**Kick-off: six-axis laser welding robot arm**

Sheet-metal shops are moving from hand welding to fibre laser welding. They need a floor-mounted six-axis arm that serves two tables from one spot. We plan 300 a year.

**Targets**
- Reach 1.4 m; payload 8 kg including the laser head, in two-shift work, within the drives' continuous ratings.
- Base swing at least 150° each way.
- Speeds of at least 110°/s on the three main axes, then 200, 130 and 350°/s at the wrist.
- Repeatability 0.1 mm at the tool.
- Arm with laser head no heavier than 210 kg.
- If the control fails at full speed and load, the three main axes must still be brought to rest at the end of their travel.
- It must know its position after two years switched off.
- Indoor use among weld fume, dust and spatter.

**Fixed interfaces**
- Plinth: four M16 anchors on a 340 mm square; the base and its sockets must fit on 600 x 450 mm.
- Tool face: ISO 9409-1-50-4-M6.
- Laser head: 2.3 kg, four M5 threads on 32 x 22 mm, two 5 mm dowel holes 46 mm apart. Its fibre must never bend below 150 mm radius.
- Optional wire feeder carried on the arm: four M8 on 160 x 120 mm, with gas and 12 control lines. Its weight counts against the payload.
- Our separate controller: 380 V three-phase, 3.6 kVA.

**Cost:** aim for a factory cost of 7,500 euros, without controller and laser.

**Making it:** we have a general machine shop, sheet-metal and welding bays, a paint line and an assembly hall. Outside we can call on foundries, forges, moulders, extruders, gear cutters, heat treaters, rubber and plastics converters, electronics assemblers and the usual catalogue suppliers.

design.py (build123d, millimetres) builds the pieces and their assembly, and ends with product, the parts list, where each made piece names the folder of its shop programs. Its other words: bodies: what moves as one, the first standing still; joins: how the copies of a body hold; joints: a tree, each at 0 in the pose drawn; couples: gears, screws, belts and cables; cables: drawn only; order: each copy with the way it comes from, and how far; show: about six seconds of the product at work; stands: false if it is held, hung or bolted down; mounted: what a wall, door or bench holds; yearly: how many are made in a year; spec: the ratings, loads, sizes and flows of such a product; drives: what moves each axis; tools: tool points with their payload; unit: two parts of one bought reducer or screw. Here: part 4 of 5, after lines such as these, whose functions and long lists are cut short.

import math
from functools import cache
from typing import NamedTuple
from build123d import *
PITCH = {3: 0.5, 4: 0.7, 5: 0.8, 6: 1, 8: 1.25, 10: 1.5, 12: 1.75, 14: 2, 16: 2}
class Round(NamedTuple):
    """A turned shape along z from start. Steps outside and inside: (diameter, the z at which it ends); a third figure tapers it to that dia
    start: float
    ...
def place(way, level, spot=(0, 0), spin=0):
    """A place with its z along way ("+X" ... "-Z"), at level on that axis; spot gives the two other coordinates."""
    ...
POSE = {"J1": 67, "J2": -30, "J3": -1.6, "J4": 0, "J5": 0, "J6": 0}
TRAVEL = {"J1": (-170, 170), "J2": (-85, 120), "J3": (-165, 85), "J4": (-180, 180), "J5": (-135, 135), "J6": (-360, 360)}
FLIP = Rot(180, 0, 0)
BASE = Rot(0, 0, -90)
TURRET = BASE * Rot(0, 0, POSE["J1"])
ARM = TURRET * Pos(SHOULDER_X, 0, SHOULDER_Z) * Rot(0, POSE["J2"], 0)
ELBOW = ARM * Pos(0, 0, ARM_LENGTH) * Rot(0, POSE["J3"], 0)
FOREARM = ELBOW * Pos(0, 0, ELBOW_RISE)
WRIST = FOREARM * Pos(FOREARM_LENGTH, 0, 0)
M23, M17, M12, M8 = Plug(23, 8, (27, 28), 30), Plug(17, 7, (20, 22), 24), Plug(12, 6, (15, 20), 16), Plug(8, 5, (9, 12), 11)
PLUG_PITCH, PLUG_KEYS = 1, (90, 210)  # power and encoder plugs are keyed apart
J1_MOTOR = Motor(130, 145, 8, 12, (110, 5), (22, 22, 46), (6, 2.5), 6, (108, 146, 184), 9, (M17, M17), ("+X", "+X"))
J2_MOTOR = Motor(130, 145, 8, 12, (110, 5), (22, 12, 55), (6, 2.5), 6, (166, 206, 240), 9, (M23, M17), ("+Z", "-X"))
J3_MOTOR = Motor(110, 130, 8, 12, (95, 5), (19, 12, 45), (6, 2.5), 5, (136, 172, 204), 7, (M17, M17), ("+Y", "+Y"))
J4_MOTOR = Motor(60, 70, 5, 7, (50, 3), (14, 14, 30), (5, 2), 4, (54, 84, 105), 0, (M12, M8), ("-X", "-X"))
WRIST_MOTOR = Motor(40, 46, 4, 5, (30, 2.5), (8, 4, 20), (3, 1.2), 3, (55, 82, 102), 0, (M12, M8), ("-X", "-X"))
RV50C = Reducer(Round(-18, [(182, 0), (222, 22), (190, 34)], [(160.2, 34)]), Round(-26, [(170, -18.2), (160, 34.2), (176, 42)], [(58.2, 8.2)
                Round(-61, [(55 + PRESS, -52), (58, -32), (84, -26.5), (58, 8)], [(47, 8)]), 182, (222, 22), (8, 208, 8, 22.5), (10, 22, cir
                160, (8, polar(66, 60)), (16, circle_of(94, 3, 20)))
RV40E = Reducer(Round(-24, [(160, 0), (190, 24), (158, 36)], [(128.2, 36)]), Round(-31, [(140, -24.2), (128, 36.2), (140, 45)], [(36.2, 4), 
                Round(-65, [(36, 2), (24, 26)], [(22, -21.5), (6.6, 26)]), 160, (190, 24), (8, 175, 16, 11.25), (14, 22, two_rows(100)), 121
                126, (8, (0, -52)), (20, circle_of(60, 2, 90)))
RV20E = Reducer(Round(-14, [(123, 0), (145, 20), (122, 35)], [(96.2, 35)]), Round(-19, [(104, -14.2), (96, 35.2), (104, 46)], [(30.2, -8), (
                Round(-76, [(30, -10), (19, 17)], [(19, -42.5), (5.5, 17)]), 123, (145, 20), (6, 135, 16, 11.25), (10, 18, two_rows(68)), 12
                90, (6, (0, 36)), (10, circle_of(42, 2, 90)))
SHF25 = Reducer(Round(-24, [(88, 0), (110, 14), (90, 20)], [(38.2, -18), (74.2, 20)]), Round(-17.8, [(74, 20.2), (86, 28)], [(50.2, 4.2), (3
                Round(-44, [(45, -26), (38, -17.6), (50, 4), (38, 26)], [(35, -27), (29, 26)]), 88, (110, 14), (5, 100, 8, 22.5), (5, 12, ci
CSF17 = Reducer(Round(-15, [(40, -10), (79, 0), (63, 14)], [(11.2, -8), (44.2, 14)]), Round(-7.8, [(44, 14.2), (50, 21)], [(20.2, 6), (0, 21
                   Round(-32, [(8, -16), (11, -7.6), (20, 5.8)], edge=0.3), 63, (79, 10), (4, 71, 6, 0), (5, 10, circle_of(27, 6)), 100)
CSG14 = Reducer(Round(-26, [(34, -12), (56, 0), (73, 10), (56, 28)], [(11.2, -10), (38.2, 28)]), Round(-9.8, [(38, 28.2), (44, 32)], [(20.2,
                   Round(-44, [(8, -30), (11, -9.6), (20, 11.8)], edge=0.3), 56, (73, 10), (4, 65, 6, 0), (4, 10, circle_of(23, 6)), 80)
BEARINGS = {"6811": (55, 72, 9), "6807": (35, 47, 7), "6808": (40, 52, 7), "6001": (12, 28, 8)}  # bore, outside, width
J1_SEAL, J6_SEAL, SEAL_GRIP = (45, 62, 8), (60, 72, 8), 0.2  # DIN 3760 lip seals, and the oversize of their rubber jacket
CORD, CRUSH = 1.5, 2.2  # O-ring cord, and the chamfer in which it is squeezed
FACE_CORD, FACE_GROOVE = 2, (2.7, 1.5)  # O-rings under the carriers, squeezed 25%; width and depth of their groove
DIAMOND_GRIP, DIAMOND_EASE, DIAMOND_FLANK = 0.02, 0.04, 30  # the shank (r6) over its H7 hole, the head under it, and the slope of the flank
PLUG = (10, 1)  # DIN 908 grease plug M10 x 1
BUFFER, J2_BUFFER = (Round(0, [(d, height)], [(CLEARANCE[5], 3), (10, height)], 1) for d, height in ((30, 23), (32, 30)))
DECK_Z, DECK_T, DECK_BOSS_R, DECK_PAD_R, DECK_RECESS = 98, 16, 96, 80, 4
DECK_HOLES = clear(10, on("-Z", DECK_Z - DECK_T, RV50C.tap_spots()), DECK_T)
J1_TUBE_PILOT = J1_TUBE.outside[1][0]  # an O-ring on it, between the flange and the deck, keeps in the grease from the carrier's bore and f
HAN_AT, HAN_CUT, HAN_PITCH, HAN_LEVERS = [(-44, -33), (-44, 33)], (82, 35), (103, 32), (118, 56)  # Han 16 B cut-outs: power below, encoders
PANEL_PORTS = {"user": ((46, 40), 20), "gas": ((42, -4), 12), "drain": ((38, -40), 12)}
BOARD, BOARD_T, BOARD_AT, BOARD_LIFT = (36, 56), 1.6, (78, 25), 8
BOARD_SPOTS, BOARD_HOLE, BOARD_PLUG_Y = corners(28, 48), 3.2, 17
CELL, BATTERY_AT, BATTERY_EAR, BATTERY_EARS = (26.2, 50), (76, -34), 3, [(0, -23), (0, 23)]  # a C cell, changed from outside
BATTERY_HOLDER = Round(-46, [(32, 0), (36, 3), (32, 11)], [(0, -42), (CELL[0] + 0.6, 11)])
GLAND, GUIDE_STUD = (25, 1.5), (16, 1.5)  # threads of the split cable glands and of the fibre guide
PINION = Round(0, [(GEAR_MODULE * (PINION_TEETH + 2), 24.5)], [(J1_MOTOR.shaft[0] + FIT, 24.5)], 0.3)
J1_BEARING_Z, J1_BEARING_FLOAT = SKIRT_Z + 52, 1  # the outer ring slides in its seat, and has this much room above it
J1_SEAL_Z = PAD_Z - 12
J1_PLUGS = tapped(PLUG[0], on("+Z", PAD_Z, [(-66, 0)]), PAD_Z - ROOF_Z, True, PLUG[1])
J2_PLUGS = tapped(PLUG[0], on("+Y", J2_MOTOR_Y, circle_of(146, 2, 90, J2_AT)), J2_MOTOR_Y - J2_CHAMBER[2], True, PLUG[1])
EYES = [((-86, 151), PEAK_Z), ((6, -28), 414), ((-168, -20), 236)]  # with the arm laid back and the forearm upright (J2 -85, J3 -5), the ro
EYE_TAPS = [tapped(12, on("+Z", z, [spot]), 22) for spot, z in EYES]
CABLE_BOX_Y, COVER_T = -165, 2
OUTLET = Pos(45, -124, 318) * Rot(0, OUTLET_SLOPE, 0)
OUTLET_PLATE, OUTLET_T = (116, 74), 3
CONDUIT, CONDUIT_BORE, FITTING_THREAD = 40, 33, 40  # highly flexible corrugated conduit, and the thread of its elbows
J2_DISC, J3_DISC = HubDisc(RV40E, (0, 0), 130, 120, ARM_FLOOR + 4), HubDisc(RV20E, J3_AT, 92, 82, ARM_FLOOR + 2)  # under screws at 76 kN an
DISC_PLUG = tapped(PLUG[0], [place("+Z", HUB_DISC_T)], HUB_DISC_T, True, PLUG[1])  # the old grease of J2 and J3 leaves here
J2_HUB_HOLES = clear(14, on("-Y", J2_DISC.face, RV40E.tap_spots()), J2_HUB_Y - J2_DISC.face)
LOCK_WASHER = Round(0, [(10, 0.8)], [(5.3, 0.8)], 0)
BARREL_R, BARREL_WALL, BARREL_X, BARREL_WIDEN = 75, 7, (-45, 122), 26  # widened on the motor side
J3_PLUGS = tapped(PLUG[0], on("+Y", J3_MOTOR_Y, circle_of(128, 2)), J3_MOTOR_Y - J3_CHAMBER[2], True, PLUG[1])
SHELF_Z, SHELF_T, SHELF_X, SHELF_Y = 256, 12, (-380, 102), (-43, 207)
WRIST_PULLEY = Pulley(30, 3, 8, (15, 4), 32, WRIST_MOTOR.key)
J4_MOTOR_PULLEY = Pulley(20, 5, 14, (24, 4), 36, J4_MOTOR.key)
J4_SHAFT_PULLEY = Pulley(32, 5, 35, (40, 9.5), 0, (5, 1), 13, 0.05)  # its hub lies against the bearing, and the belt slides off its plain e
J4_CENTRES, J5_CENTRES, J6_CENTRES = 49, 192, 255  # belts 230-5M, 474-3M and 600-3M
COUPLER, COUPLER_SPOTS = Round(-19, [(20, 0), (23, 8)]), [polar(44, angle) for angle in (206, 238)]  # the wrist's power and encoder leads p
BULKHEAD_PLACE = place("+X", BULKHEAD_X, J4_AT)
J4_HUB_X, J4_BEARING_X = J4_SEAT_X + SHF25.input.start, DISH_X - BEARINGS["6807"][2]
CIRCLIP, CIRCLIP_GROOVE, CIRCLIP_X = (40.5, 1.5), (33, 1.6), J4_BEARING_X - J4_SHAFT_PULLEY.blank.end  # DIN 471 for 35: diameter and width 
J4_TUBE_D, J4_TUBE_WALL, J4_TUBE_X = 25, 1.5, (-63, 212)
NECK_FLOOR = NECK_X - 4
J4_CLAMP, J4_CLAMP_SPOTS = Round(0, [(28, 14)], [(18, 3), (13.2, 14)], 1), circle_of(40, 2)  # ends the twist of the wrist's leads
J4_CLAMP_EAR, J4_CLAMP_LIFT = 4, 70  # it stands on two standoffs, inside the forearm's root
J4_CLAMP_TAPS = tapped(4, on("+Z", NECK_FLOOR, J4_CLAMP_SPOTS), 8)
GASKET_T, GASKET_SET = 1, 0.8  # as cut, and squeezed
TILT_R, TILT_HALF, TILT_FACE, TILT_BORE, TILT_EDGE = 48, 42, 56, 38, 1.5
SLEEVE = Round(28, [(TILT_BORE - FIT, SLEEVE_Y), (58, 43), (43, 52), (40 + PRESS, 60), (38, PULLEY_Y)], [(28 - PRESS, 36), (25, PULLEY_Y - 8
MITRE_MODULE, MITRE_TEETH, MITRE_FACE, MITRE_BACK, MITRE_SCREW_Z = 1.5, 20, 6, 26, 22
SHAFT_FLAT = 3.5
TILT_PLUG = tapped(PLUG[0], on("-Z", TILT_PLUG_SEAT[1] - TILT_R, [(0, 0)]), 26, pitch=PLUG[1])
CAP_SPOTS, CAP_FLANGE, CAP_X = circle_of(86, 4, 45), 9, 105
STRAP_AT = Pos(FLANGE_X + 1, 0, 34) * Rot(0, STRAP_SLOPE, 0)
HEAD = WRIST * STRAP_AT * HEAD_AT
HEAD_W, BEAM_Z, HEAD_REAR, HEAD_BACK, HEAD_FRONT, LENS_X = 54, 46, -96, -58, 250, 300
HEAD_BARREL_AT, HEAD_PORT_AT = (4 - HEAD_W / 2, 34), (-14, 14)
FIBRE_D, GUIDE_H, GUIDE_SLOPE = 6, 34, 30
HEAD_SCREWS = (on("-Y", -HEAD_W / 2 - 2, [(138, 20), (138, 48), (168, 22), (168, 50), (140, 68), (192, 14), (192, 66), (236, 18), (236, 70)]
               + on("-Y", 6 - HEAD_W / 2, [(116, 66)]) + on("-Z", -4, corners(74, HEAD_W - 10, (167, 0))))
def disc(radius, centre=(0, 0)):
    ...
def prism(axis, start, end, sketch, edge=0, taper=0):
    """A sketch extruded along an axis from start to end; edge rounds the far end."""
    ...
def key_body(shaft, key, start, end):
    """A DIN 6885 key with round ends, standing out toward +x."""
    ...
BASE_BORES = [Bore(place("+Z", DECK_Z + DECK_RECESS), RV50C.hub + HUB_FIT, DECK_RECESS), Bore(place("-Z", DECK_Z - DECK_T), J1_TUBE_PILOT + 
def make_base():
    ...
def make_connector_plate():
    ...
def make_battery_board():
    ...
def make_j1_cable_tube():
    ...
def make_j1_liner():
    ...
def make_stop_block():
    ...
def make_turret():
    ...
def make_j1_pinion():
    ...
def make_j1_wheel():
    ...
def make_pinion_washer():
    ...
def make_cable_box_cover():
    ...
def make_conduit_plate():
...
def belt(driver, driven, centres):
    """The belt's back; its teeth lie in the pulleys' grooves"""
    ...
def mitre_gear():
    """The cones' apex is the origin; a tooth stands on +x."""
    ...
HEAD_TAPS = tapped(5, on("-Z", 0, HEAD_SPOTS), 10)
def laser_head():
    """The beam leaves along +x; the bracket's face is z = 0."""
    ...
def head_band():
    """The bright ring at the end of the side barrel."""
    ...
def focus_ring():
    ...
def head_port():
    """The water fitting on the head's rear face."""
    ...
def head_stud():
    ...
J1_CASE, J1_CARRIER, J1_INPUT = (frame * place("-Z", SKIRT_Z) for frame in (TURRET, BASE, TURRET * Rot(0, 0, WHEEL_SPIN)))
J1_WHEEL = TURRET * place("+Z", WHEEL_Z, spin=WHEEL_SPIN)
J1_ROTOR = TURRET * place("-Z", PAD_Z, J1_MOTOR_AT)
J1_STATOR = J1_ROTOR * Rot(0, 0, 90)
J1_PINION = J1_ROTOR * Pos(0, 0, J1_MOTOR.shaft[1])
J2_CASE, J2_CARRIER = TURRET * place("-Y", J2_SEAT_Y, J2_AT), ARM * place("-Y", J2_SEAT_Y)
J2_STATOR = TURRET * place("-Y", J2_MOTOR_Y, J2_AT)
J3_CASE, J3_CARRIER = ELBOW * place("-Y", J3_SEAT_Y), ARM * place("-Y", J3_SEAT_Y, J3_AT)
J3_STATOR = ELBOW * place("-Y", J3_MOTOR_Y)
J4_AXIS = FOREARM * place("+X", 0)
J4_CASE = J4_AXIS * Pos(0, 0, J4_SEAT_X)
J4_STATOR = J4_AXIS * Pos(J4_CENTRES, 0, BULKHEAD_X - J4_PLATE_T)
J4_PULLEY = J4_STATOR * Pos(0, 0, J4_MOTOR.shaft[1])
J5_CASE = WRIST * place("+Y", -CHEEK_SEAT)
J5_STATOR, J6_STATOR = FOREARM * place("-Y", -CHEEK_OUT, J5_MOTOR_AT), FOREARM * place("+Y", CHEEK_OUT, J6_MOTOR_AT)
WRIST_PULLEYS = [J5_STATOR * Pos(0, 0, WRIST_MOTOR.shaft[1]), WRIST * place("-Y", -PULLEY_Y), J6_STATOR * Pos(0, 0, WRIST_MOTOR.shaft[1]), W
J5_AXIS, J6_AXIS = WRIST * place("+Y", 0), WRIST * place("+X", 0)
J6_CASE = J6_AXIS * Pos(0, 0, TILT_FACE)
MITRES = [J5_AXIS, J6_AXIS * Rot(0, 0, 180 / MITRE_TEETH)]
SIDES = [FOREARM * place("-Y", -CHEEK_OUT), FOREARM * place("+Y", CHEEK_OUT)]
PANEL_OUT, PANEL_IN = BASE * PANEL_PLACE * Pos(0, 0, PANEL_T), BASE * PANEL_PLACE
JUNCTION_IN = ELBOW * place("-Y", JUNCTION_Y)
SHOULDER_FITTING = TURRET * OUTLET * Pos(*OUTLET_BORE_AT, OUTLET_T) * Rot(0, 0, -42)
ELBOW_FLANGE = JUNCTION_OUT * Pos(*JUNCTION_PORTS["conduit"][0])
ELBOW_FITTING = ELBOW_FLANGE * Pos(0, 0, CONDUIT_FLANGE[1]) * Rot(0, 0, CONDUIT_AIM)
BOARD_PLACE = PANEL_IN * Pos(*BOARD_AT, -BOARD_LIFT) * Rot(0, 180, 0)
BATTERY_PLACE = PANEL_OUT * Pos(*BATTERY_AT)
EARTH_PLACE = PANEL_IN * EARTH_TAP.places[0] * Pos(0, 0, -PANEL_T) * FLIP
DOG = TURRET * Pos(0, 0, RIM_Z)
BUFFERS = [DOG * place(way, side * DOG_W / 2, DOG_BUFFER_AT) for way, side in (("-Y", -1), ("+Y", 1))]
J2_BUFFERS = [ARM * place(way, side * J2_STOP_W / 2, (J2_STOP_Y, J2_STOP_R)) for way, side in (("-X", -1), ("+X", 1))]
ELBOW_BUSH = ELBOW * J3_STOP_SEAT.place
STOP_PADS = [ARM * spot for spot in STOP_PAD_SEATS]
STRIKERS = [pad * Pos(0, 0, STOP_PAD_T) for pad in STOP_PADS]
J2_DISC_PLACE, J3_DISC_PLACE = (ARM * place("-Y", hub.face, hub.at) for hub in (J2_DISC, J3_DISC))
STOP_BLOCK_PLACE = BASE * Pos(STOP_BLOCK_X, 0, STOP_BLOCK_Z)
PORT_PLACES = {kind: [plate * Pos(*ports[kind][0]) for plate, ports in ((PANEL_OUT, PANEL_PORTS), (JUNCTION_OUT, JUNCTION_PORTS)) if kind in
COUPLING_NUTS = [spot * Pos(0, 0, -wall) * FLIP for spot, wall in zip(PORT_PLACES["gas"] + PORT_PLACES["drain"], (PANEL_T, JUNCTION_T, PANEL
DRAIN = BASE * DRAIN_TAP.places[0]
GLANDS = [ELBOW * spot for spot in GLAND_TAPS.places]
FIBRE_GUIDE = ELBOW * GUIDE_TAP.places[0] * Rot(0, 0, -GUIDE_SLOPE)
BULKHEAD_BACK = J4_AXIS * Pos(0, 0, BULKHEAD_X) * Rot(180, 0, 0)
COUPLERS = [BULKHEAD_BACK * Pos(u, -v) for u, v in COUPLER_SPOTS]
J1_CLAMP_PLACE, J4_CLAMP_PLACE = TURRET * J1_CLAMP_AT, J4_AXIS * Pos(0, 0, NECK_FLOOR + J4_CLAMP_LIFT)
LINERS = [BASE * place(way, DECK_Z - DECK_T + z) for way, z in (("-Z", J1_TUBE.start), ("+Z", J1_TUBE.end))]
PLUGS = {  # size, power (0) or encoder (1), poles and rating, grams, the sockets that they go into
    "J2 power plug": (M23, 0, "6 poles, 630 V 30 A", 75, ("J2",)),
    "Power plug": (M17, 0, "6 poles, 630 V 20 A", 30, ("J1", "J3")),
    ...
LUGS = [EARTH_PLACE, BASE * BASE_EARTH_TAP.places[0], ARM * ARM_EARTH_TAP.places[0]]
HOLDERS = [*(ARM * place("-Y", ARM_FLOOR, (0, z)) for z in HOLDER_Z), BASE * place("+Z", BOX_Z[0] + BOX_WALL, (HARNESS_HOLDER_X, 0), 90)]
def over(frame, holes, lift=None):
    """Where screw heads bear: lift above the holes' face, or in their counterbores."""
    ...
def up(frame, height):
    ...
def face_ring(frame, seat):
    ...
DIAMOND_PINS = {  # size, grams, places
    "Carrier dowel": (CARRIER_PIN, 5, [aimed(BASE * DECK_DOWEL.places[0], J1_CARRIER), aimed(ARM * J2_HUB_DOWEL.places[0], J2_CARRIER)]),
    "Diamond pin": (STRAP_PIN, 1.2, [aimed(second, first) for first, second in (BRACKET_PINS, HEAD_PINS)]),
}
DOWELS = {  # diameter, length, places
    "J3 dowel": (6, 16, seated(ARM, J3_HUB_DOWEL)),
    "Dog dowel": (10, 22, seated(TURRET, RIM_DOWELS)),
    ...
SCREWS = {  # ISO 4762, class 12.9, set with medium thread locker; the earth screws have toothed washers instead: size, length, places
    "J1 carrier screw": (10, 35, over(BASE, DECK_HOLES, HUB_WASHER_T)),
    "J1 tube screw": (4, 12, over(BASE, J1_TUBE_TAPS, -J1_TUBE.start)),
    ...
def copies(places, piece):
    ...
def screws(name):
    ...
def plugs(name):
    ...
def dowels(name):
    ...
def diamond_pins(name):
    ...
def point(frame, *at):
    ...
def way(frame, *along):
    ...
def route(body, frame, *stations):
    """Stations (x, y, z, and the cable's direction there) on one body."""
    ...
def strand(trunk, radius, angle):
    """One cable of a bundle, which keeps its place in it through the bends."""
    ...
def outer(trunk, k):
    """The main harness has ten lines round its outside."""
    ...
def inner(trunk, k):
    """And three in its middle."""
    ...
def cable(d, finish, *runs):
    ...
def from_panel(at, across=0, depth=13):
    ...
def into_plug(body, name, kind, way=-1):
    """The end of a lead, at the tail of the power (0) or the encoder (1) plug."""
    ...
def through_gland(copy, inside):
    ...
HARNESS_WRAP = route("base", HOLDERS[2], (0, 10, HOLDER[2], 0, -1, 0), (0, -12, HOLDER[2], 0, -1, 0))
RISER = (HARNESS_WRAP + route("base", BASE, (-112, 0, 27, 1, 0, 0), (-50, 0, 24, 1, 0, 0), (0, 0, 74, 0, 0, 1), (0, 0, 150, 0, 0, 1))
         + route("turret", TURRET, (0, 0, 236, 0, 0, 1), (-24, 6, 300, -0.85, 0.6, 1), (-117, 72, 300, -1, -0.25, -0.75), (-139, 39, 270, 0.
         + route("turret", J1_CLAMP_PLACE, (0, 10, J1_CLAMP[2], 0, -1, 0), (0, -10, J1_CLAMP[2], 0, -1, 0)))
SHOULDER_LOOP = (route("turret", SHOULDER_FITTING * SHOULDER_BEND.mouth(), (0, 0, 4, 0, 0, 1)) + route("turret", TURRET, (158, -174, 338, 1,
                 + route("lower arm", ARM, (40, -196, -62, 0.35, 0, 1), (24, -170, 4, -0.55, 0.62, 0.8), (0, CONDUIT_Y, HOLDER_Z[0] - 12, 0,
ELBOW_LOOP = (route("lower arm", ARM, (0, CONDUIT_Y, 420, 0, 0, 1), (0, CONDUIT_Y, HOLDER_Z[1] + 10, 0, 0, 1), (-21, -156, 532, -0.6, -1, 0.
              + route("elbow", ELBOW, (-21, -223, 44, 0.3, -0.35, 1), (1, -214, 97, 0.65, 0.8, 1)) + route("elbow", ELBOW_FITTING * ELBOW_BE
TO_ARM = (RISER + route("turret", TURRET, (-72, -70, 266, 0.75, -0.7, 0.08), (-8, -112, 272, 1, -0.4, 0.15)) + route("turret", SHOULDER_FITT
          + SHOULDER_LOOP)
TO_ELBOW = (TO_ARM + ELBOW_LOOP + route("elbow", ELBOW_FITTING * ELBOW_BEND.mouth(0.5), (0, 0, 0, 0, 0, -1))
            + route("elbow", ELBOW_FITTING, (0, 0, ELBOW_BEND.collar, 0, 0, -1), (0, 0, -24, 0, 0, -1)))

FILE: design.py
TO_WRIST = (route("elbow", FOREARM, (-120, -36, -33, -1, 0, 0), (-141, -27, -25, -0.8, 1, 0.9), (-141, -9, -8, 0.8, 1, 0.9), (-120, 0, 0, 1, 0, 0), (-64, 0, 0, 1, 0, 0))
            + route("forearm", FOREARM, (NECK_FLOOR, 0, 0, 1, 0, 0), (NECK_FLOOR + J4_CLAMP_LIFT + J4_CLAMP.end + 4, 0, 0, 1, 0, 0)))
J2_SLEEVE = route("turret", TURRET, (-38, -12, 356, -0.2, 0.25, 1), (-66, 14, 448, 0, 0, 1), (-38, 16, 510, 0.8, 0.25, 0.8), (6, 36, 545, 1, 0.6, 0.65))
POWER, SIGNAL, EARTH = "black rubber", "grey rubber", "#b5c21e plastic"

# Supply: the controller (380 V three-phase, 3.6 kVA) stands apart. It holds the six drives, the brake relays, the 24 V supply and the two-channel stop
# circuit, which cuts the drives and drops the brakes. Its two leads end at the power socket and the encoder socket of the base.
#   motor rail    220 V from each drive; peak 17 A (J1), 28 A (J2), 13 A (J3), 4.5 A (J4), 2.7 A (J5, J6); J1 to J3 take two 16 A poles a phase in the base's socket.
#                 The motors' plugs are all for 630 V, and bear 30 A (J2), 20 A (J1, J3) and 8 A (J4 to J6)
#   brake rail    24 V from one relay an axis, and one for J5 and J6 together; 0.8 A (J1, J2), 0.6 A (J3), 0.3 A (J4 to J6); two cores in each motor's power cable
#   encoder rail  5 V, 0.1 A from each drive, with an RS-485 pair, in each motor's encoder cable
#   backup rail   3.6 V, 0.3 mA, from the cell through the battery board to the encoder socket, and on in each encoder cable
#   earth         from the power socket to lugs on bare metal in the connector plate, the base and the lower arm; turret, elbow and forearm have it through their motors
#   user lines    12 cores, 48 V 2 A, and a gas hose, from the connector plate to the junction box on the elbow
#   laser         the head is passive. Its fibre bears no bend under 150 mm, so it stays outside the arm: it slides in a guide on the elbow, and its loop from there
#                 to the laser's cabinet is left out, with the head's water and gas hoses
# The harness is made up with its plugs on; glands, clamps and conduit fittings open to take it. It is gripped at both ends of each length that twists: in the base
# and on the turret (J1), in the conduit fittings and holders (J2, J3), at the bulkhead's couplers and in the forearm's root (J4). The wrist's leads are a loom of their own.
# The leads are robot cable for 360 degrees of twist a metre. J1 twists 685 mm of them by 250 a metre, in a lined tube and a free loop
CABLES = [
    cable(8, POWER, from_panel(HAN_AT[0], 30), outer(RISER, 3), route("turret", TURRET, (-59, -43, 298, 0.65, 0, 1), (-46, -16, 342, -0.2, 1, 0.6)), into_plug("turret", "J1", 0)),
    cable(5, SIGNAL, from_panel(HAN_AT[1], 30), outer(RISER, 2), route("turret", TURRET, (-64, -39, 282, 0.85, -0.15, 1), (-61, 19, 372, -0.25, 1, 0.45)), into_plug("turret", "J1", 1)),
    cable(8, POWER, from_panel(HAN_AT[0], 12), outer(RISER, 5), route("turret", TURRET, (-67, -38, 297, 1, 0.55, 0.8)), strand(J2_SLEEVE, 4, 0),
          route("turret", TURRET, (76, 70, 574, 1, 0.5, -0.05), (140, 124, 540, 0.6, 0.7, -0.6)), into_plug("turret", "J2", 0)),
    cable(5, SIGNAL, from_panel(HAN_AT[1], 20), outer(RISER, 4), route("turret", TURRET, (-79, -43, 306, 0.55, 0, 1)), strand(J2_SLEEVE, 4, 180),
          route("turret", TURRET, (58, 100, 540, 0.4, 1, -0.3), (86, 230, 508, 0.4, 1, -0.1)), into_plug("turret", "J2", 1)),
    cable(6.5, POWER, from_panel(HAN_AT[0], 2), outer(TO_ELBOW, 9), through_gland(0, (55, 16, 116, -1, 0.55, 0.3)), route("elbow", ELBOW, (4, 180, 138, -0.1, 0.8, -0.6)), into_plug("elbow", "J3", 0)),
    cable(5, SIGNAL, from_panel(HAN_AT[1], -10), outer(TO_ELBOW, 0), through_gland(1, (73, -8, 115, -0.55, 1, 0)), route("elbow", ELBOW, (18, 206, 136, -0.4, 0.7, -0.5)), into_plug("elbow", "J3", 1)),
    cable(5, POWER, from_panel(HAN_AT[0], -8), inner(TO_ELBOW, 2), route("elbow", FOREARM, (59, -49, 19, -1, 0.85, 0.65), (-10, -28, 41, -1, 0, 0), (-70, -28, 41, -1, 0, 0), (-104, -22, 39, -1, 0.5, -0.1)), into_plug("elbow", "J4", 0)),
    cable(5, SIGNAL, from_panel(HAN_AT[1], 0), inner(TO_ELBOW, 1), route("elbow", FOREARM, (55, -52, 15, -1, 0.8, 0.7), (-10, -33, 37, -1, 0, 0), (-70, -33, 37, -1, 0, 0), (-130, -26, 38, -1, 0.3, 0)), into_plug("elbow", "J4", 1)),
    cable(8, POWER, from_panel(HAN_AT[0], 21), outer(TO_ELBOW, 1), route("elbow", FOREARM, (51, -53, -18, -1, 0.6, 0)), into_plug("elbow", "ahead", 0)),
    cable(6.5, SIGNAL, from_panel(HAN_AT[1], 10), inner(TO_ELBOW, 0), route("elbow", FOREARM, (62, -50, -20, -1, 1, -0.35)), into_plug("elbow", "ahead", 1)),
    cable(5, POWER, into_plug("elbow", "behind", 0, 1), strand(TO_WRIST, 4, 45), route("forearm", FOREARM, (375, 4, 27, 1, 0, 0)), into_plug("forearm", "J5", 0)),
    cable(5, SIGNAL, into_plug("elbow", "behind", 1, 1), strand(TO_WRIST, 4, 135), route("forearm", FOREARM, (370, 20, 28, 1, 0, 0), (415, 20, 27, 1, 0, -0.1)), into_plug("forearm", "J5", 1)),
    cable(5, POWER, into_plug("elbow", "behind", 0, 1), strand(TO_WRIST, 4, 225), into_plug("forearm", "J6", 0)),
    cable(5, SIGNAL, into_plug("elbow", "behind", 1, 1), strand(TO_WRIST, 4, 315), into_plug("forearm", "J6", 1)),
    cable(6, SIGNAL, from_panel(PANEL_PORTS["user"][0], depth=7), outer(TO_ELBOW, 6), route("elbow", ELBOW, (84, -98, 163, -0.85, 0.65, 1), (67, -100, 185, -0.8, -0.8, 1)), route("elbow", PORT_PLACES["user"][1], (0, 0, -10, 0, 0, 1))),
    cable(6, "blue plastic", from_panel(PANEL_PORTS["gas"][0], depth=7), outer(TO_ELBOW, 7), route("elbow", ELBOW, (96, -100, 159, -0.15, 0.6, 1), (92, -99, 184, -0.15, -0.5, 1)), route("elbow", PORT_PLACES["gas"][1], (0, 0, -10, 0, 0, 1))),
    cable(FIBRE_D, "#1c8a55 plastic", route("elbow", FIBRE_GUIDE, (-20, 0, GUIDE_H, 1, 0, 0), (14, 0, GUIDE_H, 1, 0, 0)),
          route("elbow", ELBOW, (240, 115, 300, 0.9, -0.25, 1), (328, 88, 380, 1, -0.25, 0.64), (454, 62, 430, 1, -0.17, 0.17), (594, 41, 424, 1, -0.15, -0.27)),
          route("flange", ELBOW, (722, 21, 362, 1, -0.17, -0.72)), route("flange", HEAD, (HEAD_REAR, 0, BEAM_Z, 1, 0, 0))),
    cable(4, POWER, route("flange", HEAD, (-52, 0, 58, 0, 0, 1), (-29, 0, 92, 1, 0, 0), (-6, 0, 62, 0, 0, -1))),  # cooling link from the fibre's plug to the optics
    cable(8, "white plastic", route("base", DRAIN, (0, 0, 14, 0, 0, 1)), route("base", BASE, (-80, -38, 42, -1, 0, 0), (-200, -38, 46, -1, 0, 0.05)), route("base", PORT_PLACES["drain"][0], (0, 0, -10, 0, 0, 1))),  # J1's old grease
    cable(2.5, "red plastic", route("base", BATTERY_PLACE, (0, 0, BATTERY_HOLDER.start, 0, 0, -1)), route("base", PANEL_IN, (BOARD_AT[0], -12, -54, 0, 1, 0), (BOARD_AT[0], BOARD_AT[1] - BOARD_PLUG_Y, -BOARD_LIFT - BOARD_T, 0, 0, 1))),
    cable(2.5, "red plastic", route("base", PANEL_IN, (BOARD_AT[0], BOARD_AT[1] + BOARD_PLUG_Y, -BOARD_LIFT - BOARD_T, 0, 0, -1), (37, 42, -34, -1, 0, 0), (HAN_AT[1][0] + 36, HAN_AT[1][1] + 8, -13, 0, 0, 1))),
    cable(3, EARTH, from_panel(HAN_AT[0], -24), strand(HARNESS_WRAP, 17.5, -54), route("base", BASE, (-135, 20, 46, 1, 0, 0), (-94, 8, 48, 1, -0.3, 0.1)), route("base", LUGS[1], (-14, 0, 1.5, 0.1, 0, -1))),
    cable(3, EARTH, from_panel(HAN_AT[0], -16), outer(TO_ARM, 8), route("lower arm", ARM, (24, -124, 176, 1, 0.2, 0), (44, -118, 140, 0, 0.1, -1)), route("lower arm", LUGS[2], (-14, 0, 1.5, 1, 0, -0.3))),
    cable(2.5, EARTH, route("base", EARTH_PLACE, (-14, 0, 1.5, -0.5, 0, 1)), route("base", PANEL_IN, (-12, -8, -28, -0.3, -1, 0), (-18, HAN_AT[0][1] + 8, -13, 0, 0, 1))),
    cable(CONDUIT, "#48484b rubber", SHOULDER_LOOP),
    cable(CONDUIT, "#48484b rubber", ELBOW_LOOP),
    cable(30, POWER, J2_SLEEVE),
    cable(CONDUIT, POWER, HARNESS_WRAP),
]

SHOW = [
    {"move": {"J1": 25, "J2": 48, "J3": 16, "J4": -20, "J5": 10, "J6": 35}, "seconds": 1.1},
    {"move": {"J1": -20, "J2": 56, "J3": 4, "J4": 20, "J5": 16, "J6": -35}, "seconds": 1.5, "steady": True},
    {"move": {"J1": -85, "J2": 25, "J3": 10, "J4": 70, "J5": -45, "J6": -90}, "seconds": 0.8},
    {"move": {"J1": -150, "J2": 66, "J3": -12, "J4": 0, "J5": 12, "J6": 0}, "seconds": 0.8},
    {"move": {"J1": -150, "J2": 42, "J3": 32, "J4": 0, "J5": -8, "J6": 0}, "seconds": 1.2, "steady": True},
    {"move": {"J1": 0, "J2": 0, "J3": 0, "J4": 0, "J5": 0, "J6": 0}, "seconds": 1.3},
]

if __name__ == "__main__":
    assembly = Compound(children=[
        BASE * make_base(),  # Base-1
        up(BASE, DECK_Z - DECK_T) * make_j1_cable_tube(),  # J1 cable tube-1
        *copies(LINERS, make_j1_liner()),  # J1 liner
        up(BASE, DECK_Z - DECK_T + CORD / 2) * o_ring(J1_TUBE_PILOT),  # J1 tube O-ring-1
        face_ring(BASE, BASE_BORES[0]) * o_ring(RV50C.ring, FACE_CORD),  # J1 face O-ring-1
        *copies(over(BASE, DECK_HOLES) + over(J3_DISC_PLACE, J3_DISC.holes), sealing_washer(10, 17)),  # Sealing washer
        DRAIN * drain_fitting(),  # Drain fitting-1
        PORT_PLACES["drain"][0] * drain_coupling(),  # Drain coupling-1
        STOP_BLOCK_PLACE * make_stop_block(),  # Stop block-1
        PANEL_IN * make_connector_plate(),  # Connector plate-1
        PANEL_OUT * Pos(*HAN_AT[0]) * han_socket(),  # Power socket-1
        PANEL_OUT * Pos(*HAN_AT[1]) * han_socket(),  # Encoder socket-1
        *copies(PORT_PLACES["user"], round_socket()),  # User socket
        *copies(PORT_PLACES["gas"], gas_coupling()),  # Gas coupling
        *copies(COUPLING_NUTS, ring_nut(PANEL_PORTS["gas"][1])),  # Coupling nut
        *copies(GLANDS, cable_gland()),  # Cable gland
        FIBRE_GUIDE * fibre_guide(),  # Fibre guide-1
        *copies(LUGS, earth_lug()),  # Earth lug
        *copies([up(lug, 1) for lug in LUGS], unit_part(LOCK_WASHER)),  # Lock washer
        *copies([BOARD_PLACE * Pos(*spot, -BOARD_LIFT) for spot in BOARD_SPOTS], standoff(BOARD_STANDOFF)),  # Standoff
        BOARD_PLACE * make_battery_board(),  # Battery board-1
        BATTERY_PLACE * battery_holder(),  # Battery holder-1
        up(BATTERY_PLACE, CELL_Z) * unit_part(Round(0, [(CELL[0], CELL[1] - 1.5), (7, CELL[1])])),  # Encoder cell-1
        BATTERY_PLACE * battery_cap(),  # Battery cap-1
        TURRET * make_turret(),  # Turret-1
        J1_CASE * reducer_case(RV50C),  # J1 reducer case-1
        J1_CARRIER * reducer_output(RV50C),  # J1 reducer carrier-1
        J1_INPUT * unit_part(RV50C.input, CENTRE_GEAR_TAPS),  # J1 centre gear-1
        up(J1_CASE, -CORD / 2) * o_ring(RV50C.pilot),  # J1 case O-ring-1
        J1_WHEEL * make_j1_wheel(),  # J1 wheel-1
        up(TURRET, J1_BEARING_Z) * bearing_ring("6811", False),  # J1 bearing inner-1
        up(TURRET, J1_BEARING_Z) * bearing_ring("6811", True),  # J1 bearing outer-1
        up(TURRET, J1_SEAL_Z) * lip_seal(J1_SEAL),  # J1 seal-1
        J1_STATOR * stator(J1_MOTOR),  # J1 stator-1
        J1_STATOR * brake(J1_MOTOR),  # J1 brake-1
        J1_STATOR * encoder(J1_MOTOR),  # J1 encoder-1
        J1_ROTOR * rotor(J1_MOTOR),  # J1 rotor-1
        J1_PINION * make_j1_pinion(),  # J1 pinion-1
        up(J1_PINION, PINION.end) * make_pinion_washer(),  # Pinion washer-1
        *copies([up(J1_STATOR, CORD / 2), up(J2_STATOR, CORD / 2)], o_ring(J1_MOTOR.pilot[0])),  # Motor O-ring
        *copies(over(TURRET, J1_PLUGS) + over(TURRET, J2_PLUGS) + over(ELBOW, J3_PLUGS) + over(J2_DISC_PLACE, DISC_PLUG) + over(J3_DISC_PLACE, DISC_PLUG) + over(WRIST, TILT_PLUG), grease_plug()),  # Grease plug
        *copies([TURRET * taps.places[0] for taps in EYE_TAPS], lifting_eye()),  # Lifting eye
        J1_CLAMP_PLACE * j1_clamp(),  # J1 cable clamp-1
        DOG * make_stop_dog(),  # Stop dog-1
        *copies(BUFFERS, unit_part(BUFFER)),  # Buffer
        *copies(J2_BUFFERS, unit_part(J2_BUFFER)),  # J2 buffer
        ELBOW_BUSH * make_stop_bush(),  # Stop bush-1
        TURRET * place("-Y", CABLE_BOX_Y) * make_cable_box_cover(),  # Cable box cover-1
        TURRET * OUTLET * make_conduit_plate(),  # Conduit plate-1
        SHOULDER_FITTING * conduit_elbow(SHOULDER_BEND),  # Shoulder conduit elbow-1
        up(SHOULDER_FITTING, -OUTLET_T) * FLIP * ring_nut(FITTING_THREAD),  # Conduit nut-1
        J2_CASE * reducer_case(RV40E),  # J2 reducer case-1
        J2_CARRIER * reducer_output(RV40E),  # J2 reducer carrier-1
        J2_CASE * input_gear(RV40E, J2_MOTOR),  # J2 input gear-1
        up(J2_CASE, -CORD / 2) * o_ring(RV40E.pilot),  # J2 case O-ring-1
        J2_STATOR * stator(J2_MOTOR),  # J2 stator-1
        J2_STATOR * brake(J2_MOTOR),  # J2 brake-1
        J2_STATOR * encoder(J2_MOTOR),  # J2 encoder-1
        J2_STATOR * rotor(J2_MOTOR),  # J2 rotor-1
        ARM * make_lower_arm(),  # Lower arm-1
        face_ring(ARM, J2_HUB_BORE) * o_ring(RV40E.ring, FACE_CORD),  # J2 face O-ring-1
        face_ring(ARM, J3_HUB_BORE) * o_ring(RV20E.ring, FACE_CORD),  # J3 face O-ring-1
        J2_DISC_PLACE * make_j2_hub_disc(),  # J2 hub disc-1
        J3_DISC_PLACE * make_j3_hub_disc(),  # J3 hub disc-1
        face_ring(J2_DISC_PLACE, DISC_UNDERSIDE) * o_ring(J2_DISC.ring, FACE_CORD),  # J2 disc O-ring-1
        face_ring(J3_DISC_PLACE, DISC_UNDERSIDE) * o_ring(J3_DISC.ring, FACE_CORD),  # J3 disc O-ring-1
        *copies(over(J2_DISC_PLACE, J2_DISC.holes), sealing_washer(14, 25)),  # J2 sealing washer
        *copies(STOP_PADS, make_stop_pad()),  # Stop pad
        *copies(STRIKERS, make_stop_striker()),  # Stop striker
        *copies(HOLDERS, conduit_holder()),  # Conduit holder
        ELBOW * make_elbow_housing(),  # Elbow housing-1
        J3_CASE * reducer_case(RV20E),  # J3 reducer case-1
        J3_CARRIER * reducer_output(RV20E),  # J3 reducer carrier-1
        J3_CASE * input_gear(RV20E, J3_MOTOR),  # J3 input gear-1
        up(J3_CASE, -CORD / 2) * o_ring(RV20E.pilot),  # J3 case O-ring-1
        J3_STATOR * stator(J3_MOTOR),  # J3 stator-1
        J3_STATOR * brake(J3_MOTOR),  # J3 brake-1
        J3_STATOR * encoder(J3_MOTOR),  # J3 encoder-1
        J3_STATOR * rotor(J3_MOTOR),  # J3 rotor-1
        up(J3_STATOR, CORD / 2) * o_ring(J3_MOTOR.pilot[0]),  # J3 motor O-ring-1
        JUNCTION_IN * make_junction_plate(),  # Junction plate-1
        ELBOW_FLANGE * conduit_flange(),  # Conduit flange-1
        ELBOW_FITTING * conduit_elbow(ELBOW_BEND),  # Elbow conduit elbow-1
        up(ELBOW, SHELF_Z) * make_feeder_shelf(),  # Feeder shelf-1
        FOREARM * Pos(BARREL_X[0], 0, 0) * make_elbow_rear_cover(),  # Elbow rear cover-1
        J4_CASE * reducer_case(SHF25),  # J4 reducer case-1
        J4_CASE * reducer_output(SHF25),  # J4 reducer output-1
        J4_CASE * unit_part(SHF25.input, less=[J4_INPUT_KEYWAY]),  # J4 wave generator-1
        J4_AXIS * make_j4_drive_shaft(),  # J4 drive shaft-1
        *copies([up(J4_AXIS, x) for x in J4_KEYS_X], j4_key()),  # J4 shaft key
        up(J4_AXIS, J4_BEARING_X) * FLIP * make_j4_shaft_pulley(),  # J4 shaft pulley-1
        up(J4_AXIS, CIRCLIP_X) * FLIP * circlip(),  # J4 circlip-1
        up(J4_AXIS, J4_BEARING_X) * bearing_ring("6807", False),  # J4 bearing inner-1
        up(J4_AXIS, J4_BEARING_X) * bearing_ring("6807", True),  # J4 bearing outer-1
        ELBOW * BULKHEAD_PLACE * make_j4_bulkhead(),  # J4 bulkhead-1
        J4_AXIS * make_j4_guard(),  # J4 guard-1
        BULKHEAD_BACK * make_j4_tube_bush(),  # J4 tube bush-1
        COUPLERS[0] * coupler(0),  # Power coupler-1
        COUPLERS[1] * coupler(1),  # Encoder coupler-1
        *plugs("J2 power plug"),  # J2 power plug
        *plugs("Power plug"),  # Power plug
        *plugs("Loom power plug"),  # Loom power plug
        *plugs("Encoder plug"),  # Encoder plug
        *plugs("Small power plug"),  # Small power plug
        *plugs("Small encoder plug"),  # Small encoder plug
        J4_STATOR * make_j4_motor_plate(),  # J4 motor plate-1
        J4_STATOR * stator(J4_MOTOR),  # J4 stator-1
        J4_STATOR * brake(J4_MOTOR),  # J4 brake-1
        J4_STATOR * encoder(J4_MOTOR),  # J4 encoder-1
        J4_STATOR * rotor(J4_MOTOR),  # J4 rotor-1
        J4_PULLEY * make_j4_motor_pulley(),  # J4 motor pulley-1
        up(J4_PULLEY, J4_MOTOR_PULLEY.blank.end) * make_j4_pulley_washer(),  # J4 pulley washer-1
        up(J4_PULLEY, J4_MOTOR_PULLEY.teeth_from + 1) * Rot(0, 0, 180) * belt(J4_MOTOR_PULLEY, J4_SHAFT_PULLEY, J4_CENTRES),  # J4 belt-1
        J4_AXIS * make_j4_neck(),  # J4 neck-1

        J4_AXIS * v_ring(),  # J4 dust seal-1
        up(J4_AXIS, J4_TUBE_X[0]) * make_j4_cable_tube(),  # J4 cable tube-1
        *copies(over(J4_AXIS, J4_CLAMP_TAPS), standoff(J4_STANDOFF)),  # J4 clamp standoff
        J4_CLAMP_PLACE * j4_clamp(),  # J4 cable clamp-1
        FOREARM * make_forearm(),  # Forearm-1
        *copies(SIDES, make_side_gasket()),  # Side gasket
        *copies([up(side, GASKET_SET) for side in SIDES], make_side_cover()),  # Side cover
        *copies([J5_STATOR, J6_STATOR], make_wrist_motor_plate()),  # Wrist motor plate
        *copies([J5_STATOR, J6_STATOR], stator(WRIST_MOTOR)),  # Wrist stator
        *copies([J5_STATOR, J6_STATOR], brake(WRIST_MOTOR)),  # Wrist brake
        *copies([J5_STATOR, J6_STATOR], encoder(WRIST_MOTOR)),  # Wrist encoder
        *copies([J5_STATOR, J6_STATOR], rotor(WRIST_MOTOR)),  # Wrist rotor
        *copies(WRIST_PULLEYS, make_wrist_pulley()),  # Wrist pulley
        *copies([up(spot, WRIST_PULLEY.blank.end) for spot in WRIST_PULLEYS], make_wrist_pulley_washer()),  # Wrist pulley washer
        up(WRIST_PULLEYS[0], WRIST_PULLEY.teeth_from + 1) * belt(WRIST_PULLEY, WRIST_PULLEY, J5_CENTRES),  # J5 belt-1
        up(WRIST_PULLEYS[2], WRIST_PULLEY.teeth_from + 1) * belt(WRIST_PULLEY, WRIST_PULLEY, J6_CENTRES),  # J6 belt-1
        J5_CASE * reducer_case(CSF17),  # J5 reducer case-1
        J5_CASE * reducer_output(CSF17),  # J5 reducer output-1
        J5_CASE * unit_part(CSF17.input, J5_INPUT_TAP, plus=[J5_INPUT_KEY]),  # J5 wave generator-1
        J5_AXIS * make_bearing_cup(),  # Bearing cup-1
        up(J5_AXIS, SLEEVE.outside[2][1]) * bearing_ring("6808", False),  # J5 bearing inner-1
        up(J5_AXIS, SLEEVE.outside[2][1]) * bearing_ring("6808", True),  # J5 bearing outer-1
        WRIST * make_tilt_body(),  # Tilt body-1
        J5_AXIS * make_bevel_sleeve(),  # Bevel sleeve-1
        *copies([up(J5_AXIS, SLEEVE.start), up(J5_AXIS, SLEEVE.inside[1][1])], bearing_ring("6001", False, balls=False)),  # Shaft bearing inner
        *copies([up(J5_AXIS, SLEEVE.start), up(J5_AXIS, SLEEVE.inside[1][1])], bearing_ring("6001", True, balls=False)),  # Shaft bearing outer
        J5_AXIS * make_cross_shaft(),  # Cross shaft-1
        J5_AXIS * key_body(WRIST_PULLEY.shaft, WRIST_PULLEY.key, *CROSS_SHAFT_KEY),  # Cross shaft key-1
        *copies(MITRES, mitre_gear()),  # Mitre gear
        *copies([gear * place("+X", SHAFT_FLAT + 6, (0, MITRE_SCREW_Z)) for gear in MITRES], unit_part(Round(-6, [(4, 0)], edge=0.4), less=[prism("Z", 0, -2, hexagon(2))])),  # Mitre set screw
        J6_CASE * reducer_case(CSG14),  # J6 reducer case-1
        J6_CASE * reducer_output(CSG14),  # J6 reducer output-1
        up(MITRES[1], TILT_FACE) * unit_part(CSG14.input, less=[J6_INPUT_FLAT]),  # J6 wave generator-1
        J6_AXIS * make_wrist_cap(),  # Wrist cap-1
        up(J6_AXIS, CAP_X - J6_SEAL[2]) * lip_seal(J6_SEAL),  # J6 seal-1
        J6_AXIS * make_tool_flange(),  # Tool flange-1
        J6_AXIS * make_tool_adapter(),  # Tool adapter-1
        WRIST * STRAP_AT * make_head_bracket(),  # Head bracket-1
        HEAD * laser_head(),  # Laser head-1
        HEAD * place("+X", 0, HEAD_BARREL_AT) * head_band(),  # Head band-1
        HEAD * place("-X", HEAD_BACK, HEAD_PORT_AT) * head_port(),  # Head port-1
        HEAD * place("+X", 0, (0, BEAM_Z)) * focus_ring(),  # Focus ring-1
        HEAD * place("+X", LENS_X - 8, (0, BEAM_Z)) * prism("Z", 0, 4, disc(26)),  # Protective window-1
        *copies([HEAD * spot for spot in HEAD_SCREWS], head_stud()),  # Head cover screw
        *diamond_pins("Carrier dowel"),  # Carrier dowel
        *dowels("J3 dowel"),  # J3 dowel
        *dowels("Dog dowel"),  # Dog dowel
        *dowels("Bulkhead dowel"),  # Bulkhead dowel
        *dowels("Neck dowel"),  # Neck dowel
        *dowels("Tool dowel"),  # Tool dowel
        *dowels("Bracket dowel"),  # Bracket dowel
        *dowels("Head dowel"),  # Head dowel
        *diamond_pins("Diamond pin"),  # Diamond pin
        *screws("J1 carrier screw"),  # J1 carrier screw
        *screws("J1 tube screw"),  # J1 tube screw
        *screws("Connector plate screw"),  # Connector plate screw
        *screws("Socket screw"),  # Socket screw
        *screws("User socket screw"),  # User socket screw
        *screws("Earth screw"),  # Earth screw
        *screws("Bond screw"),  # Bond screw
        *screws("Harness holder screw"),  # Harness holder screw
        *screws("Board screw"),  # Board screw
        *screws("Battery screw"),  # Battery screw
        *screws("Stop block screw"),  # Stop block screw
        *screws("J1 case screw"),  # J1 case screw
        *screws("J1 wheel screw"),  # J1 wheel screw
        *screws("J1 motor screw"),  # J1 motor screw
        *screws("J1 pinion screw"),  # J1 pinion screw
        *screws("J1 clamp screw"),  # J1 clamp screw
        *screws("Dog screw"),  # Dog screw
        *screws("Buffer screw"),  # Buffer screw
        *screws("Cable cover screw"),  # Cable cover screw
        *screws("Conduit plate screw"),  # Conduit plate screw
        *screws("Stop bush screw"),  # Stop bush screw
        *screws("Striker screw"),  # Striker screw
        *screws("J2 case screw"),  # J2 case screw
        *screws("J2 motor screw"),  # J2 motor screw
        *screws("J2 gear screw"),  # J2 gear screw
        *screws("J2 hub screw"),  # J2 hub screw
        *screws("J3 hub screw"),  # J3 hub screw
        *screws("Holder screw"),  # Holder screw
        *screws("J3 case screw"),  # J3 case screw
        *screws("J3 motor screw"),  # J3 motor screw
        *screws("J3 gear screw"),  # J3 gear screw
        *screws("Junction screw"),  # Junction screw
        *screws("Conduit flange screw"),  # Conduit flange screw
        *screws("Shelf screw"),  # Shelf screw
        *screws("Rear cover screw"),  # Rear cover screw
        *screws("J4 case screw"),  # J4 case screw
        *screws("Guard screw"),  # Guard screw
        *screws("Tube bush screw"),  # Tube bush screw
        *screws("J4 clamp screw"),  # J4 clamp screw
        *screws("Bulkhead screw"),  # Bulkhead screw
        *screws("J4 plate screw"),  # J4 plate screw
        *screws("J4 motor screw"),  # J4 motor screw
        *screws("J4 pulley screw"),  # J4 pulley screw
        *screws("Neck screw"),  # Neck screw
        *screws("Forearm screw"),  # Forearm screw
        *screws("J5 case screw"),  # J5 case screw
        *screws("Bearing cup screw"),  # Bearing cup screw
        *screws("J5 motor screw"),  # J5 motor screw
        *screws("J6 motor screw"),  # J6 motor screw
        *screws("J5 plate screw"),  # J5 plate screw
        *screws("J6 plate screw"),  # J6 plate screw
        *screws("Pulley screw"),  # Pulley screw
        *screws("J5 cover screw"),  # J5 cover screw
        *screws("J6 cover screw"),  # J6 cover screw
        *screws("J5 hub screw"),  # J5 hub screw
        *screws("Sleeve screw"),  # Sleeve screw
        *screws("J6 case screw"),  # J6 case screw
        *screws("Cap screw"),  # Cap screw
        *screws("Flange screw"),  # Flange screw
        *screws("Adapter screw"),  # Adapter screw
        *screws("Bracket screw"),  # Bracket screw
        *screws("Head screw"),  # Head screw
    ])

# ---------------------------------------------------------------- the product

ORANGE, BLACK, STEEL, MOTOR_BLACK = "#e4733f paint", "#242424 paint", "blackened steel", "#1c1c1e paint"
MADE = {  # material, finish; the A356 of the lower arm, the elbow housing and the forearm is heat treated to T6
    "Base": ("cast iron", BLACK), "J1 cable tube": ("steel C45", "steel"), "Stop block": ("mild steel S235", STEEL), "Connector plate": ("mild steel S235", BLACK),
    "Battery board": ("FR4", "green plastic"), "Turret": ("ductile iron", ORANGE), "J1 wheel": ("case-hardening steel 16MnCr5", "steel"),
    "J1 pinion": ("case-hardening steel 16MnCr5", "steel"), "Pinion washer": ("steel C45", STEEL), "Stop dog": ("alloy steel 42CrMo4", STEEL),
    "Stop bush": ("alloy steel 42CrMo4", "zinc steel"), "Cable box cover": ("steel DC01", ORANGE),
    "Conduit plate": ("mild steel S235", BLACK), "Lower arm": ("aluminium A356", ORANGE), "Elbow housing": ("aluminium A356", ORANGE),
    "J2 hub disc": ("structural steel S355", ORANGE), "J3 hub disc": ("structural steel S355", ORANGE), "Stop pad": ("TPU", "#d8892f plastic"), "Stop striker": ("alloy steel 42CrMo4", ORANGE),
    "Junction plate": ("mild steel S235", ORANGE), "Feeder shelf": ("aluminium 6061-T6", "#c7a552 paint"), "Elbow rear cover": ("aluminium A356", ORANGE),
    "J4 drive shaft": ("steel C45", "steel"), "J4 shaft pulley": ("aluminium 6061-T6", "aluminium"), "J4 bulkhead": ("aluminium 6061-T6", "aluminium"),
    "J1 liner": ("acetal (POM)", "white plastic"), "J4 guard": ("ABS V0", "grey plastic"), "J4 tube bush": ("acetal (POM)", "white plastic"),
    "J4 motor plate": ("mild steel S235", "zinc steel"), "J4 motor pulley": ("aluminium 6061-T6", "aluminium"), "J4 pulley washer": ("structural steel S355", "zinc steel"),
    "J4 neck": ("aluminium 6061-T6", ORANGE), "J4 cable tube": ("aluminium 6063-T6", "aluminium"), "Forearm": ("aluminium A356", ORANGE),
    "Side gasket": ("rubber NBR", "black rubber"), "Side cover": ("aluminium A356", ORANGE), "Wrist motor plate": ("mild steel S235", "zinc steel"),
    "Wrist pulley": ("aluminium 6061-T6", "aluminium"), "Wrist pulley washer": ("structural steel S355", "zinc steel"), "Bearing cup": ("aluminium 6061-T6", "aluminium"),
    "Tilt body": ("aluminium 6061-T6", ORANGE), "Bevel sleeve": ("aluminium 7075-T6", "aluminium"), "Cross shaft": ("alloy steel 42CrMo4", "steel"),
    "Wrist cap": ("aluminium 6061-T6", ORANGE), "Tool flange": ("alloy steel 42CrMo4", STEEL), "Tool adapter": ("aluminium 6061-T6", "#1e1f24 paint"),
    "Head bracket": ("structural steel S355", STEEL),
}


def bought(name, material, finish, grams=None, taps=None, **more):
    return {"bought": name, "material": material, "finish": finish, **({"grams": grams} if grams else {}), **({"threads": taps} if taps else {}), **more}


def servo(axis, motor, name, holds, grams):
    name = f"AC servo motor {name}, with 24 V spring brake of {holds} N m and 17-bit absolute encoder"
    taps = [None, *(threads(plug_taps(plug, [mouth])) for plug, mouth in zip(motor.plugs, motor.mouths))]
    parts = {f"{axis} {part}": bought(name, "aluminium", MOTOR_BLACK, mass, tap) for part, mass, tap in zip(("stator", "brake", "encoder"), grams, taps)}
    return {**parts, f"{axis} rotor": bought(name, "steel", "steel", grams[3], threads(shaft_tap(motor)))}


def gearbox(axis, reducer, name, parts, grams, input_taps=()):
    taps = (None, threads(output_taps(reducer)), threads(*input_taps))
    return {f"{axis} {part}": bought(name, "steel", "steel", mass, tap) for part, mass, tap in zip(parts, grams, taps)}


def bearing(piece, name, grams):
    size = "x".join(map(str, BEARINGS[name]))
    return {f"{piece} {ring}": bought(f"deep groove ball bearing {name}-2RS, {size}", "steel", "steel", share * grams) for ring, share in (("inner", 0.4), ("outer", 0.6))}


CYCLOIDAL, STRAIN_WAVE = ("reducer case", "reducer carrier", "input gear"), ("reducer case", "reducer output", "wave generator")
PAINTED_OVER = ("J2 hub screw", "J3 hub screw", "Striker screw", "Junction screw", "Forearm screw", "Cap screw")
BATTERY_HOLDER_NAME = "panel battery holder for one C cell, with screw cap, 0.5 A fuse and keyed lead"
LASER_HEAD = "fibre laser welding head 1.5 kW, QBH inlet, fixed optics"
PIECES = {
    **{name: {"folder": name.lower().replace(" ", "_"), "material": material, "finish": finish} for name, (material, finish) in MADE.items()},
    **{name: {"bought": f"ISO2338 {d}x{length}"} for name, (d, length, _) in DOWELS.items()},
    **{name: bought(f"hardened diamond locating pin {pin.d}x{pin.shank + pin.head}, shank {pin.shank_d} r6, head {pin.d - DIAMOND_EASE:g} with lands of {pin.land}", "steel", "steel", grams) for name, (pin, grams, _) in DIAMOND_PINS.items()},
    "Dog dowel": bought("hardened dowel pin ISO 8734 10x22", "steel", "steel", 13),
    **{name: {"bought": f"ISO4762 M{size}x{length}", "finish": ORANGE if name in PAINTED_OVER else STEEL} for name, (size, length, _) in SCREWS.items()},
    **servo("J1", J1_MOTOR, "130 frame, 1 kW, 4.8 N m, 2000 rpm rated and 3000 at most", 13, (4300, 1300, 300, 1500)),
    **servo("J2", J2_MOTOR, "130 frame, 1.5 kW, 7.2 N m, 2000 rpm rated and 3000 at most", 13, (5600, 1300, 300, 2100)),
    **servo("J3", J3_MOTOR, "110 frame, 800 W, 4 N m, 2000 rpm rated and 3000 at most", 8, (2900, 900, 250, 950)),
    **servo("J4", J4_MOTOR, "60 frame, 200 W, 0.64 N m, 3000 rpm rated and 6000 at most", 1.3, (620, 380, 80, 220)),
    **servo("Wrist", WRIST_MOTOR, "40 frame, 100 W, 0.32 N m, 3000 rpm rated and 6000 at most", 0.35, (360, 210, 50, 110)),
    **gearbox("J1", RV50C, "hollow cycloidal reducer RV-50C, ratio 32.54, with angular contact main bearings", (*CYCLOIDAL[:2], "centre gear"), (5200, 8900, 600), [CENTRE_GEAR_TAPS]),
    **gearbox("J2", RV40E, "cycloidal reducer RV-40E-121, with angular contact main bearings", CYCLOIDAL, (3300, 6000, 350)),
    **gearbox("J3", RV20E, "cycloidal reducer RV-20E-121, with angular contact main bearings", CYCLOIDAL, (1700, 3000, 250)),
    **gearbox("J4", SHF25, "hollow strain wave reducer SHF-25-50, with keyed input hub on two bearings, and crossed roller bearing", STRAIN_WAVE, (620, 560, 260)),
    **gearbox("J5", CSF17, "strain wave reducer CSF-17-100, with input shaft and crossed roller bearing", STRAIN_WAVE, (400, 230, 50), [J5_INPUT_TAP]),
    **gearbox("J6", CSG14, "strain wave reducer CSG-14-80, with input shaft and crossed roller bearing", STRAIN_WAVE, (310, 160, 50)),
    **bearing("J1 bearing", "6811", 83), **bearing("J4 bearing", "6807", 29), **bearing("J5 bearing", "6808", 33),
    "Shaft bearing inner": {"bought": "BEARING 6001"}, "Shaft bearing outer": {"bought": "BEARING 6001"},
    **{name: {"bought": f"ORING {d}x{CORD}", "material": "rubber NBR"} for name, d in (("J1 case O-ring", RV50C.pilot), ("J2 case O-ring", RV40E.pilot), ("J3 case O-ring", RV20E.pilot), ("Motor O-ring", J1_MOTOR.pilot[0]), ("J3 motor O-ring", J3_MOTOR.pilot[0]))},
    "J1 tube O-ring": {"bought": f"ORING {J1_TUBE_PILOT}x{CORD}", "material": "rubber NBR"},
    **{f"{axis} face O-ring": {"bought": f"ORING {reducer.ring}x{FACE_CORD}", "material": "rubber NBR"} for axis, reducer in (("J1", RV50C), ("J2", RV40E), ("J3", RV20E))},
    **{f"{axis} disc O-ring": {"bought": f"ORING {hub.ring}x{FACE_CORD}", "material": "rubber NBR"} for axis, hub in (("J2", J2_DISC), ("J3", J3_DISC))},
    "Sealing washer": bought("bonded sealing washer for M10 cap screws, 17x2, captive on the screw", "steel", "zinc steel", 2),
    "J2 sealing washer": bought("bonded sealing washer for M14 cap screws, 25x2, captive on the screw", "steel", ORANGE, 5),
    "Buffer": bought("polyurethane buffer 30x23, 95 Shore A, with a steel washer moulded in", "TPU", "white plastic", 22),
    "J2 buffer": bought("polyurethane buffer 32x30, 95 Shore A, with a steel washer moulded in", "TPU", "white plastic", 31),
    "J1 seal": bought("lip seal DIN 3760 45x62x8", "rubber NBR", "black rubber", 20),
    "J6 seal": bought("lip seal DIN 3760 60x72x8", "rubber NBR", "black rubber", 18),
    "J4 dust seal": bought("V-ring seal VL-130", "rubber NBR", "black rubber", 18),
    "J4 belt": bought("toothed belt HTD 230-5M-9", "rubber CR", "black rubber", 8),
    "J5 belt": bought("toothed belt HTD 474-3M-9", "rubber CR", "black rubber", 11),
    "J6 belt": bought("toothed belt HTD 600-3M-9", "rubber CR", "black rubber", 14),
    "Mitre gear": bought("mitre gear, module 1.5, 20 teeth, bore 8, hardened and lapped", "steel", STEEL, 40, threads(MITRE_TAP)),
    "Mitre set screw": {"bought": "ISO4026 M4x6"},
    "J4 shaft key": bought("parallel key DIN 6885-3 5x3x14", "steel", "steel", 2),
    "J4 circlip": bought("retaining clip (circlip) DIN 471 35x1.5", "spring steel", STEEL, 4, flexible=True),
    "Cross shaft key": bought("parallel key DIN 6885 3x3x8", "steel", "steel", 0.5),
    "Lock washer": bought("serrated lock washer DIN 6798 A M5, captive on the screw", "steel", "zinc steel", 0.4),
    "Grease plug": bought("screw plug DIN 908 M10x1 with sealing ring", "steel", "zinc steel", 6, stud(*PLUG, 8)),
    "Lifting eye": bought("eye bolt DIN 580 M12", "steel", "zinc steel", 180, stud(12, PITCH[12], 19)),
    "Power socket": bought("Han 16 B bulkhead socket, 40 poles, 500 V 16 A, keyed: motor power, brakes and earth", "aluminium", "grey paint", 260),
    "Encoder socket": bought("Han 16 B bulkhead socket, 72 poles, keyed: encoders", "aluminium", "grey paint", 260),
    "User socket": bought("round socket with square flange, 12 poles, 48 V 5 A, keyed", "zinc", "chrome", 35),
    "Gas coupling": bought("bulkhead push-in coupling M12 for 6 mm hose", "brass", "chrome", 15, stud(12, 1.5, 10)),
    "Drain coupling": bought("bulkhead push-in coupling M12 for 8 mm hose, with plug", "brass", "chrome", 18, stud(12, 1.5, 10)),
    "Drain fitting": bought("push-in fitting M10x1 for 8 mm hose, with sealing ring", "brass", "chrome", 12, stud(*PLUG, 8)),
    **{name: bought(f"round servo {('power', 'encoder')[kind]} plug M{plug.thread}, keyed, {rating}", "zinc", "chrome", grams, stud(plug.thread, PLUG_PITCH, plug.reach))
       for name, (plug, kind, rating, grams, _) in PLUGS.items()},
    **{f"{kind} coupler".capitalize(): bought(f"bulkhead {kind} coupler M20 for two M17 plugs, keyed", "zinc", "chrome", 20, stud(COUPLER.outside[0][0], 1.5, -COUPLER.start) + threads(plug_taps(M17, COUPLER_MOUTHS)))
       for kind in ("power", "encoder")},
    "Coupling nut": bought("lock nut M12x1.5", "brass", "chrome", 5, nut_thread(12)),
    "Conduit nut": bought("lock nut M40x1.5", "PA6", "black plastic", 4, nut_thread(FITTING_THREAD)),
    "Shoulder conduit elbow": bought("divisible conduit fitting M40, 45 degrees, with cable strain relief", "PA6", "#3a3a3c plastic", 35, stud(FITTING_THREAD, 1.5, 9.5)),
    "Elbow conduit elbow": bought("divisible conduit fitting M40, 90 degrees, with cable strain relief", "PA6", "#3a3a3c plastic", 45, stud(FITTING_THREAD, 1.5, 9.5)),
    "Conduit flange": bought("square flange for M40 conduit fittings, with gasket", "PA6", "black plastic", 12, threads(CONDUIT_FLANGE_THREAD)),
    "Conduit holder": bought("conduit holder 40, with snap cover and brass inserts", "PA6", "black plastic", 20, threads(HOLDER_TAPS)),
    "Cable gland": bought("split cable gland M25 for leads of 5 to 8 mm", "PA6", "black plastic", 14, stud(*GLAND, 8)),
    "J1 cable clamp": bought("split saddle clamp with rubber insert, for a bundle of 31 mm", "PA6", "black plastic", 40),
    "J4 cable clamp": bought("split cable clamp with rubber insert, for a bundle of 13 mm", "PA6", "black plastic", 8),
    "Fibre guide": bought("cable guide for a 6 mm fibre, with opening eye and M16 stud", "PA6", "black plastic", 15, stud(*GUIDE_STUD, 8)),
    "Earth lug": bought("ring terminal M5, 2.5 mm2", "copper", "tin", 1),
    "Standoff": bought("hexagon spacer M3x8, male and female", "brass", "brass", 1.5, BOARD_STANDOFF.ends),
    "J4 clamp standoff": bought("hexagon spacer M4x70, male and female", "steel", "zinc steel", 23, J4_STANDOFF.ends),
    "Battery holder": bought(BATTERY_HOLDER_NAME, "ABS", "black plastic", 22, [{**threads(BATTERY_CAP_TAP)[0], "male": True}]),
    "Battery cap": bought(BATTERY_HOLDER_NAME, "ABS", "black plastic", 6, threads(BATTERY_CAP_TAP)),
    "Encoder cell": bought("lithium primary cell ER26500, size C, 3.6 V 8.5 Ah", "steel", "blue plastic", 52),
    "Laser head": bought(LASER_HEAD, "aluminium", "#26272c paint", 2100, threads(HEAD_TAPS)),
    "Focus ring": bought(LASER_HEAD, "aluminium", "aluminium", 140),
    "Head band": bought(LASER_HEAD, "aluminium", "aluminium", 10),
    "Head port": bought(LASER_HEAD, "brass", "chrome", 4),
    "Protective window": bought(LASER_HEAD, "glass", "#4f7f6a plastic", 20),
    "Head cover screw": bought(LASER_HEAD, "steel", "chrome", 0.5),
}
COUNTS = {name: len(places) for name, (_, _, places) in (SCREWS | DOWELS | DIAMOND_PINS).items()} | {"Standoff": len(BOARD_SPOTS), "Head cover screw": len(HEAD_SCREWS), "Lifting eye": len(EYES),
                                                                                      "J2 sealing washer": len(J2_HUB_HOLES.places), "J4 shaft key": len(J4_KEYS_X), "J4 clamp standoff": len(J4_CLAMP_SPOTS)}


def some(name, first, last):
    return ", ".join(f"{name}-{k}" for k in range(first, last + 1))


J1_WASHERS, J3_WASHERS = some("Sealing washer", 1, 9), some("Sealing washer", 10, 15)


def named(text):
    """The copies in a list parted by commas; a name without a number stands for all copies of that piece."""
    items = [item.strip() for item in text.split(",")]
    return [copy for item in items for copy in ([item] if item.rpartition("-")[2].isdigit() else [f"{item}-{k + 1}" for k in range(COUNTS.get(item, 1))])]


def hinge(name, fixed, moving, frame, axis=(0, 0, 1)):
    joint = {"name": name, "type": "hinge", "on": fixed, "moves": moving, "at": point(frame, 0, 0, 0), "axis": way(frame, *axis)}
    return joint | ({"range": [end - POSE[name] for end in TRAVEL[name]]} if name in TRAVEL else {})


def put(text, frame=BASE, side=1, travel=40):
    """These copies come along the frame's z, from the side given."""
    return {"put": [text] if text[0] == "@" else named(text), "from": way(frame, 0, 0, side), "travel": travel}


def tighten(text):
    """Screws go in along their own axis."""
    name = text.split(",")[0].rpartition("-")[0] if text[-1].isdigit() else text
    _, length, places = SCREWS[name]
    return put(text, places[int(named(text)[0].rpartition("-")[2]) - 1], 1, length + 2)
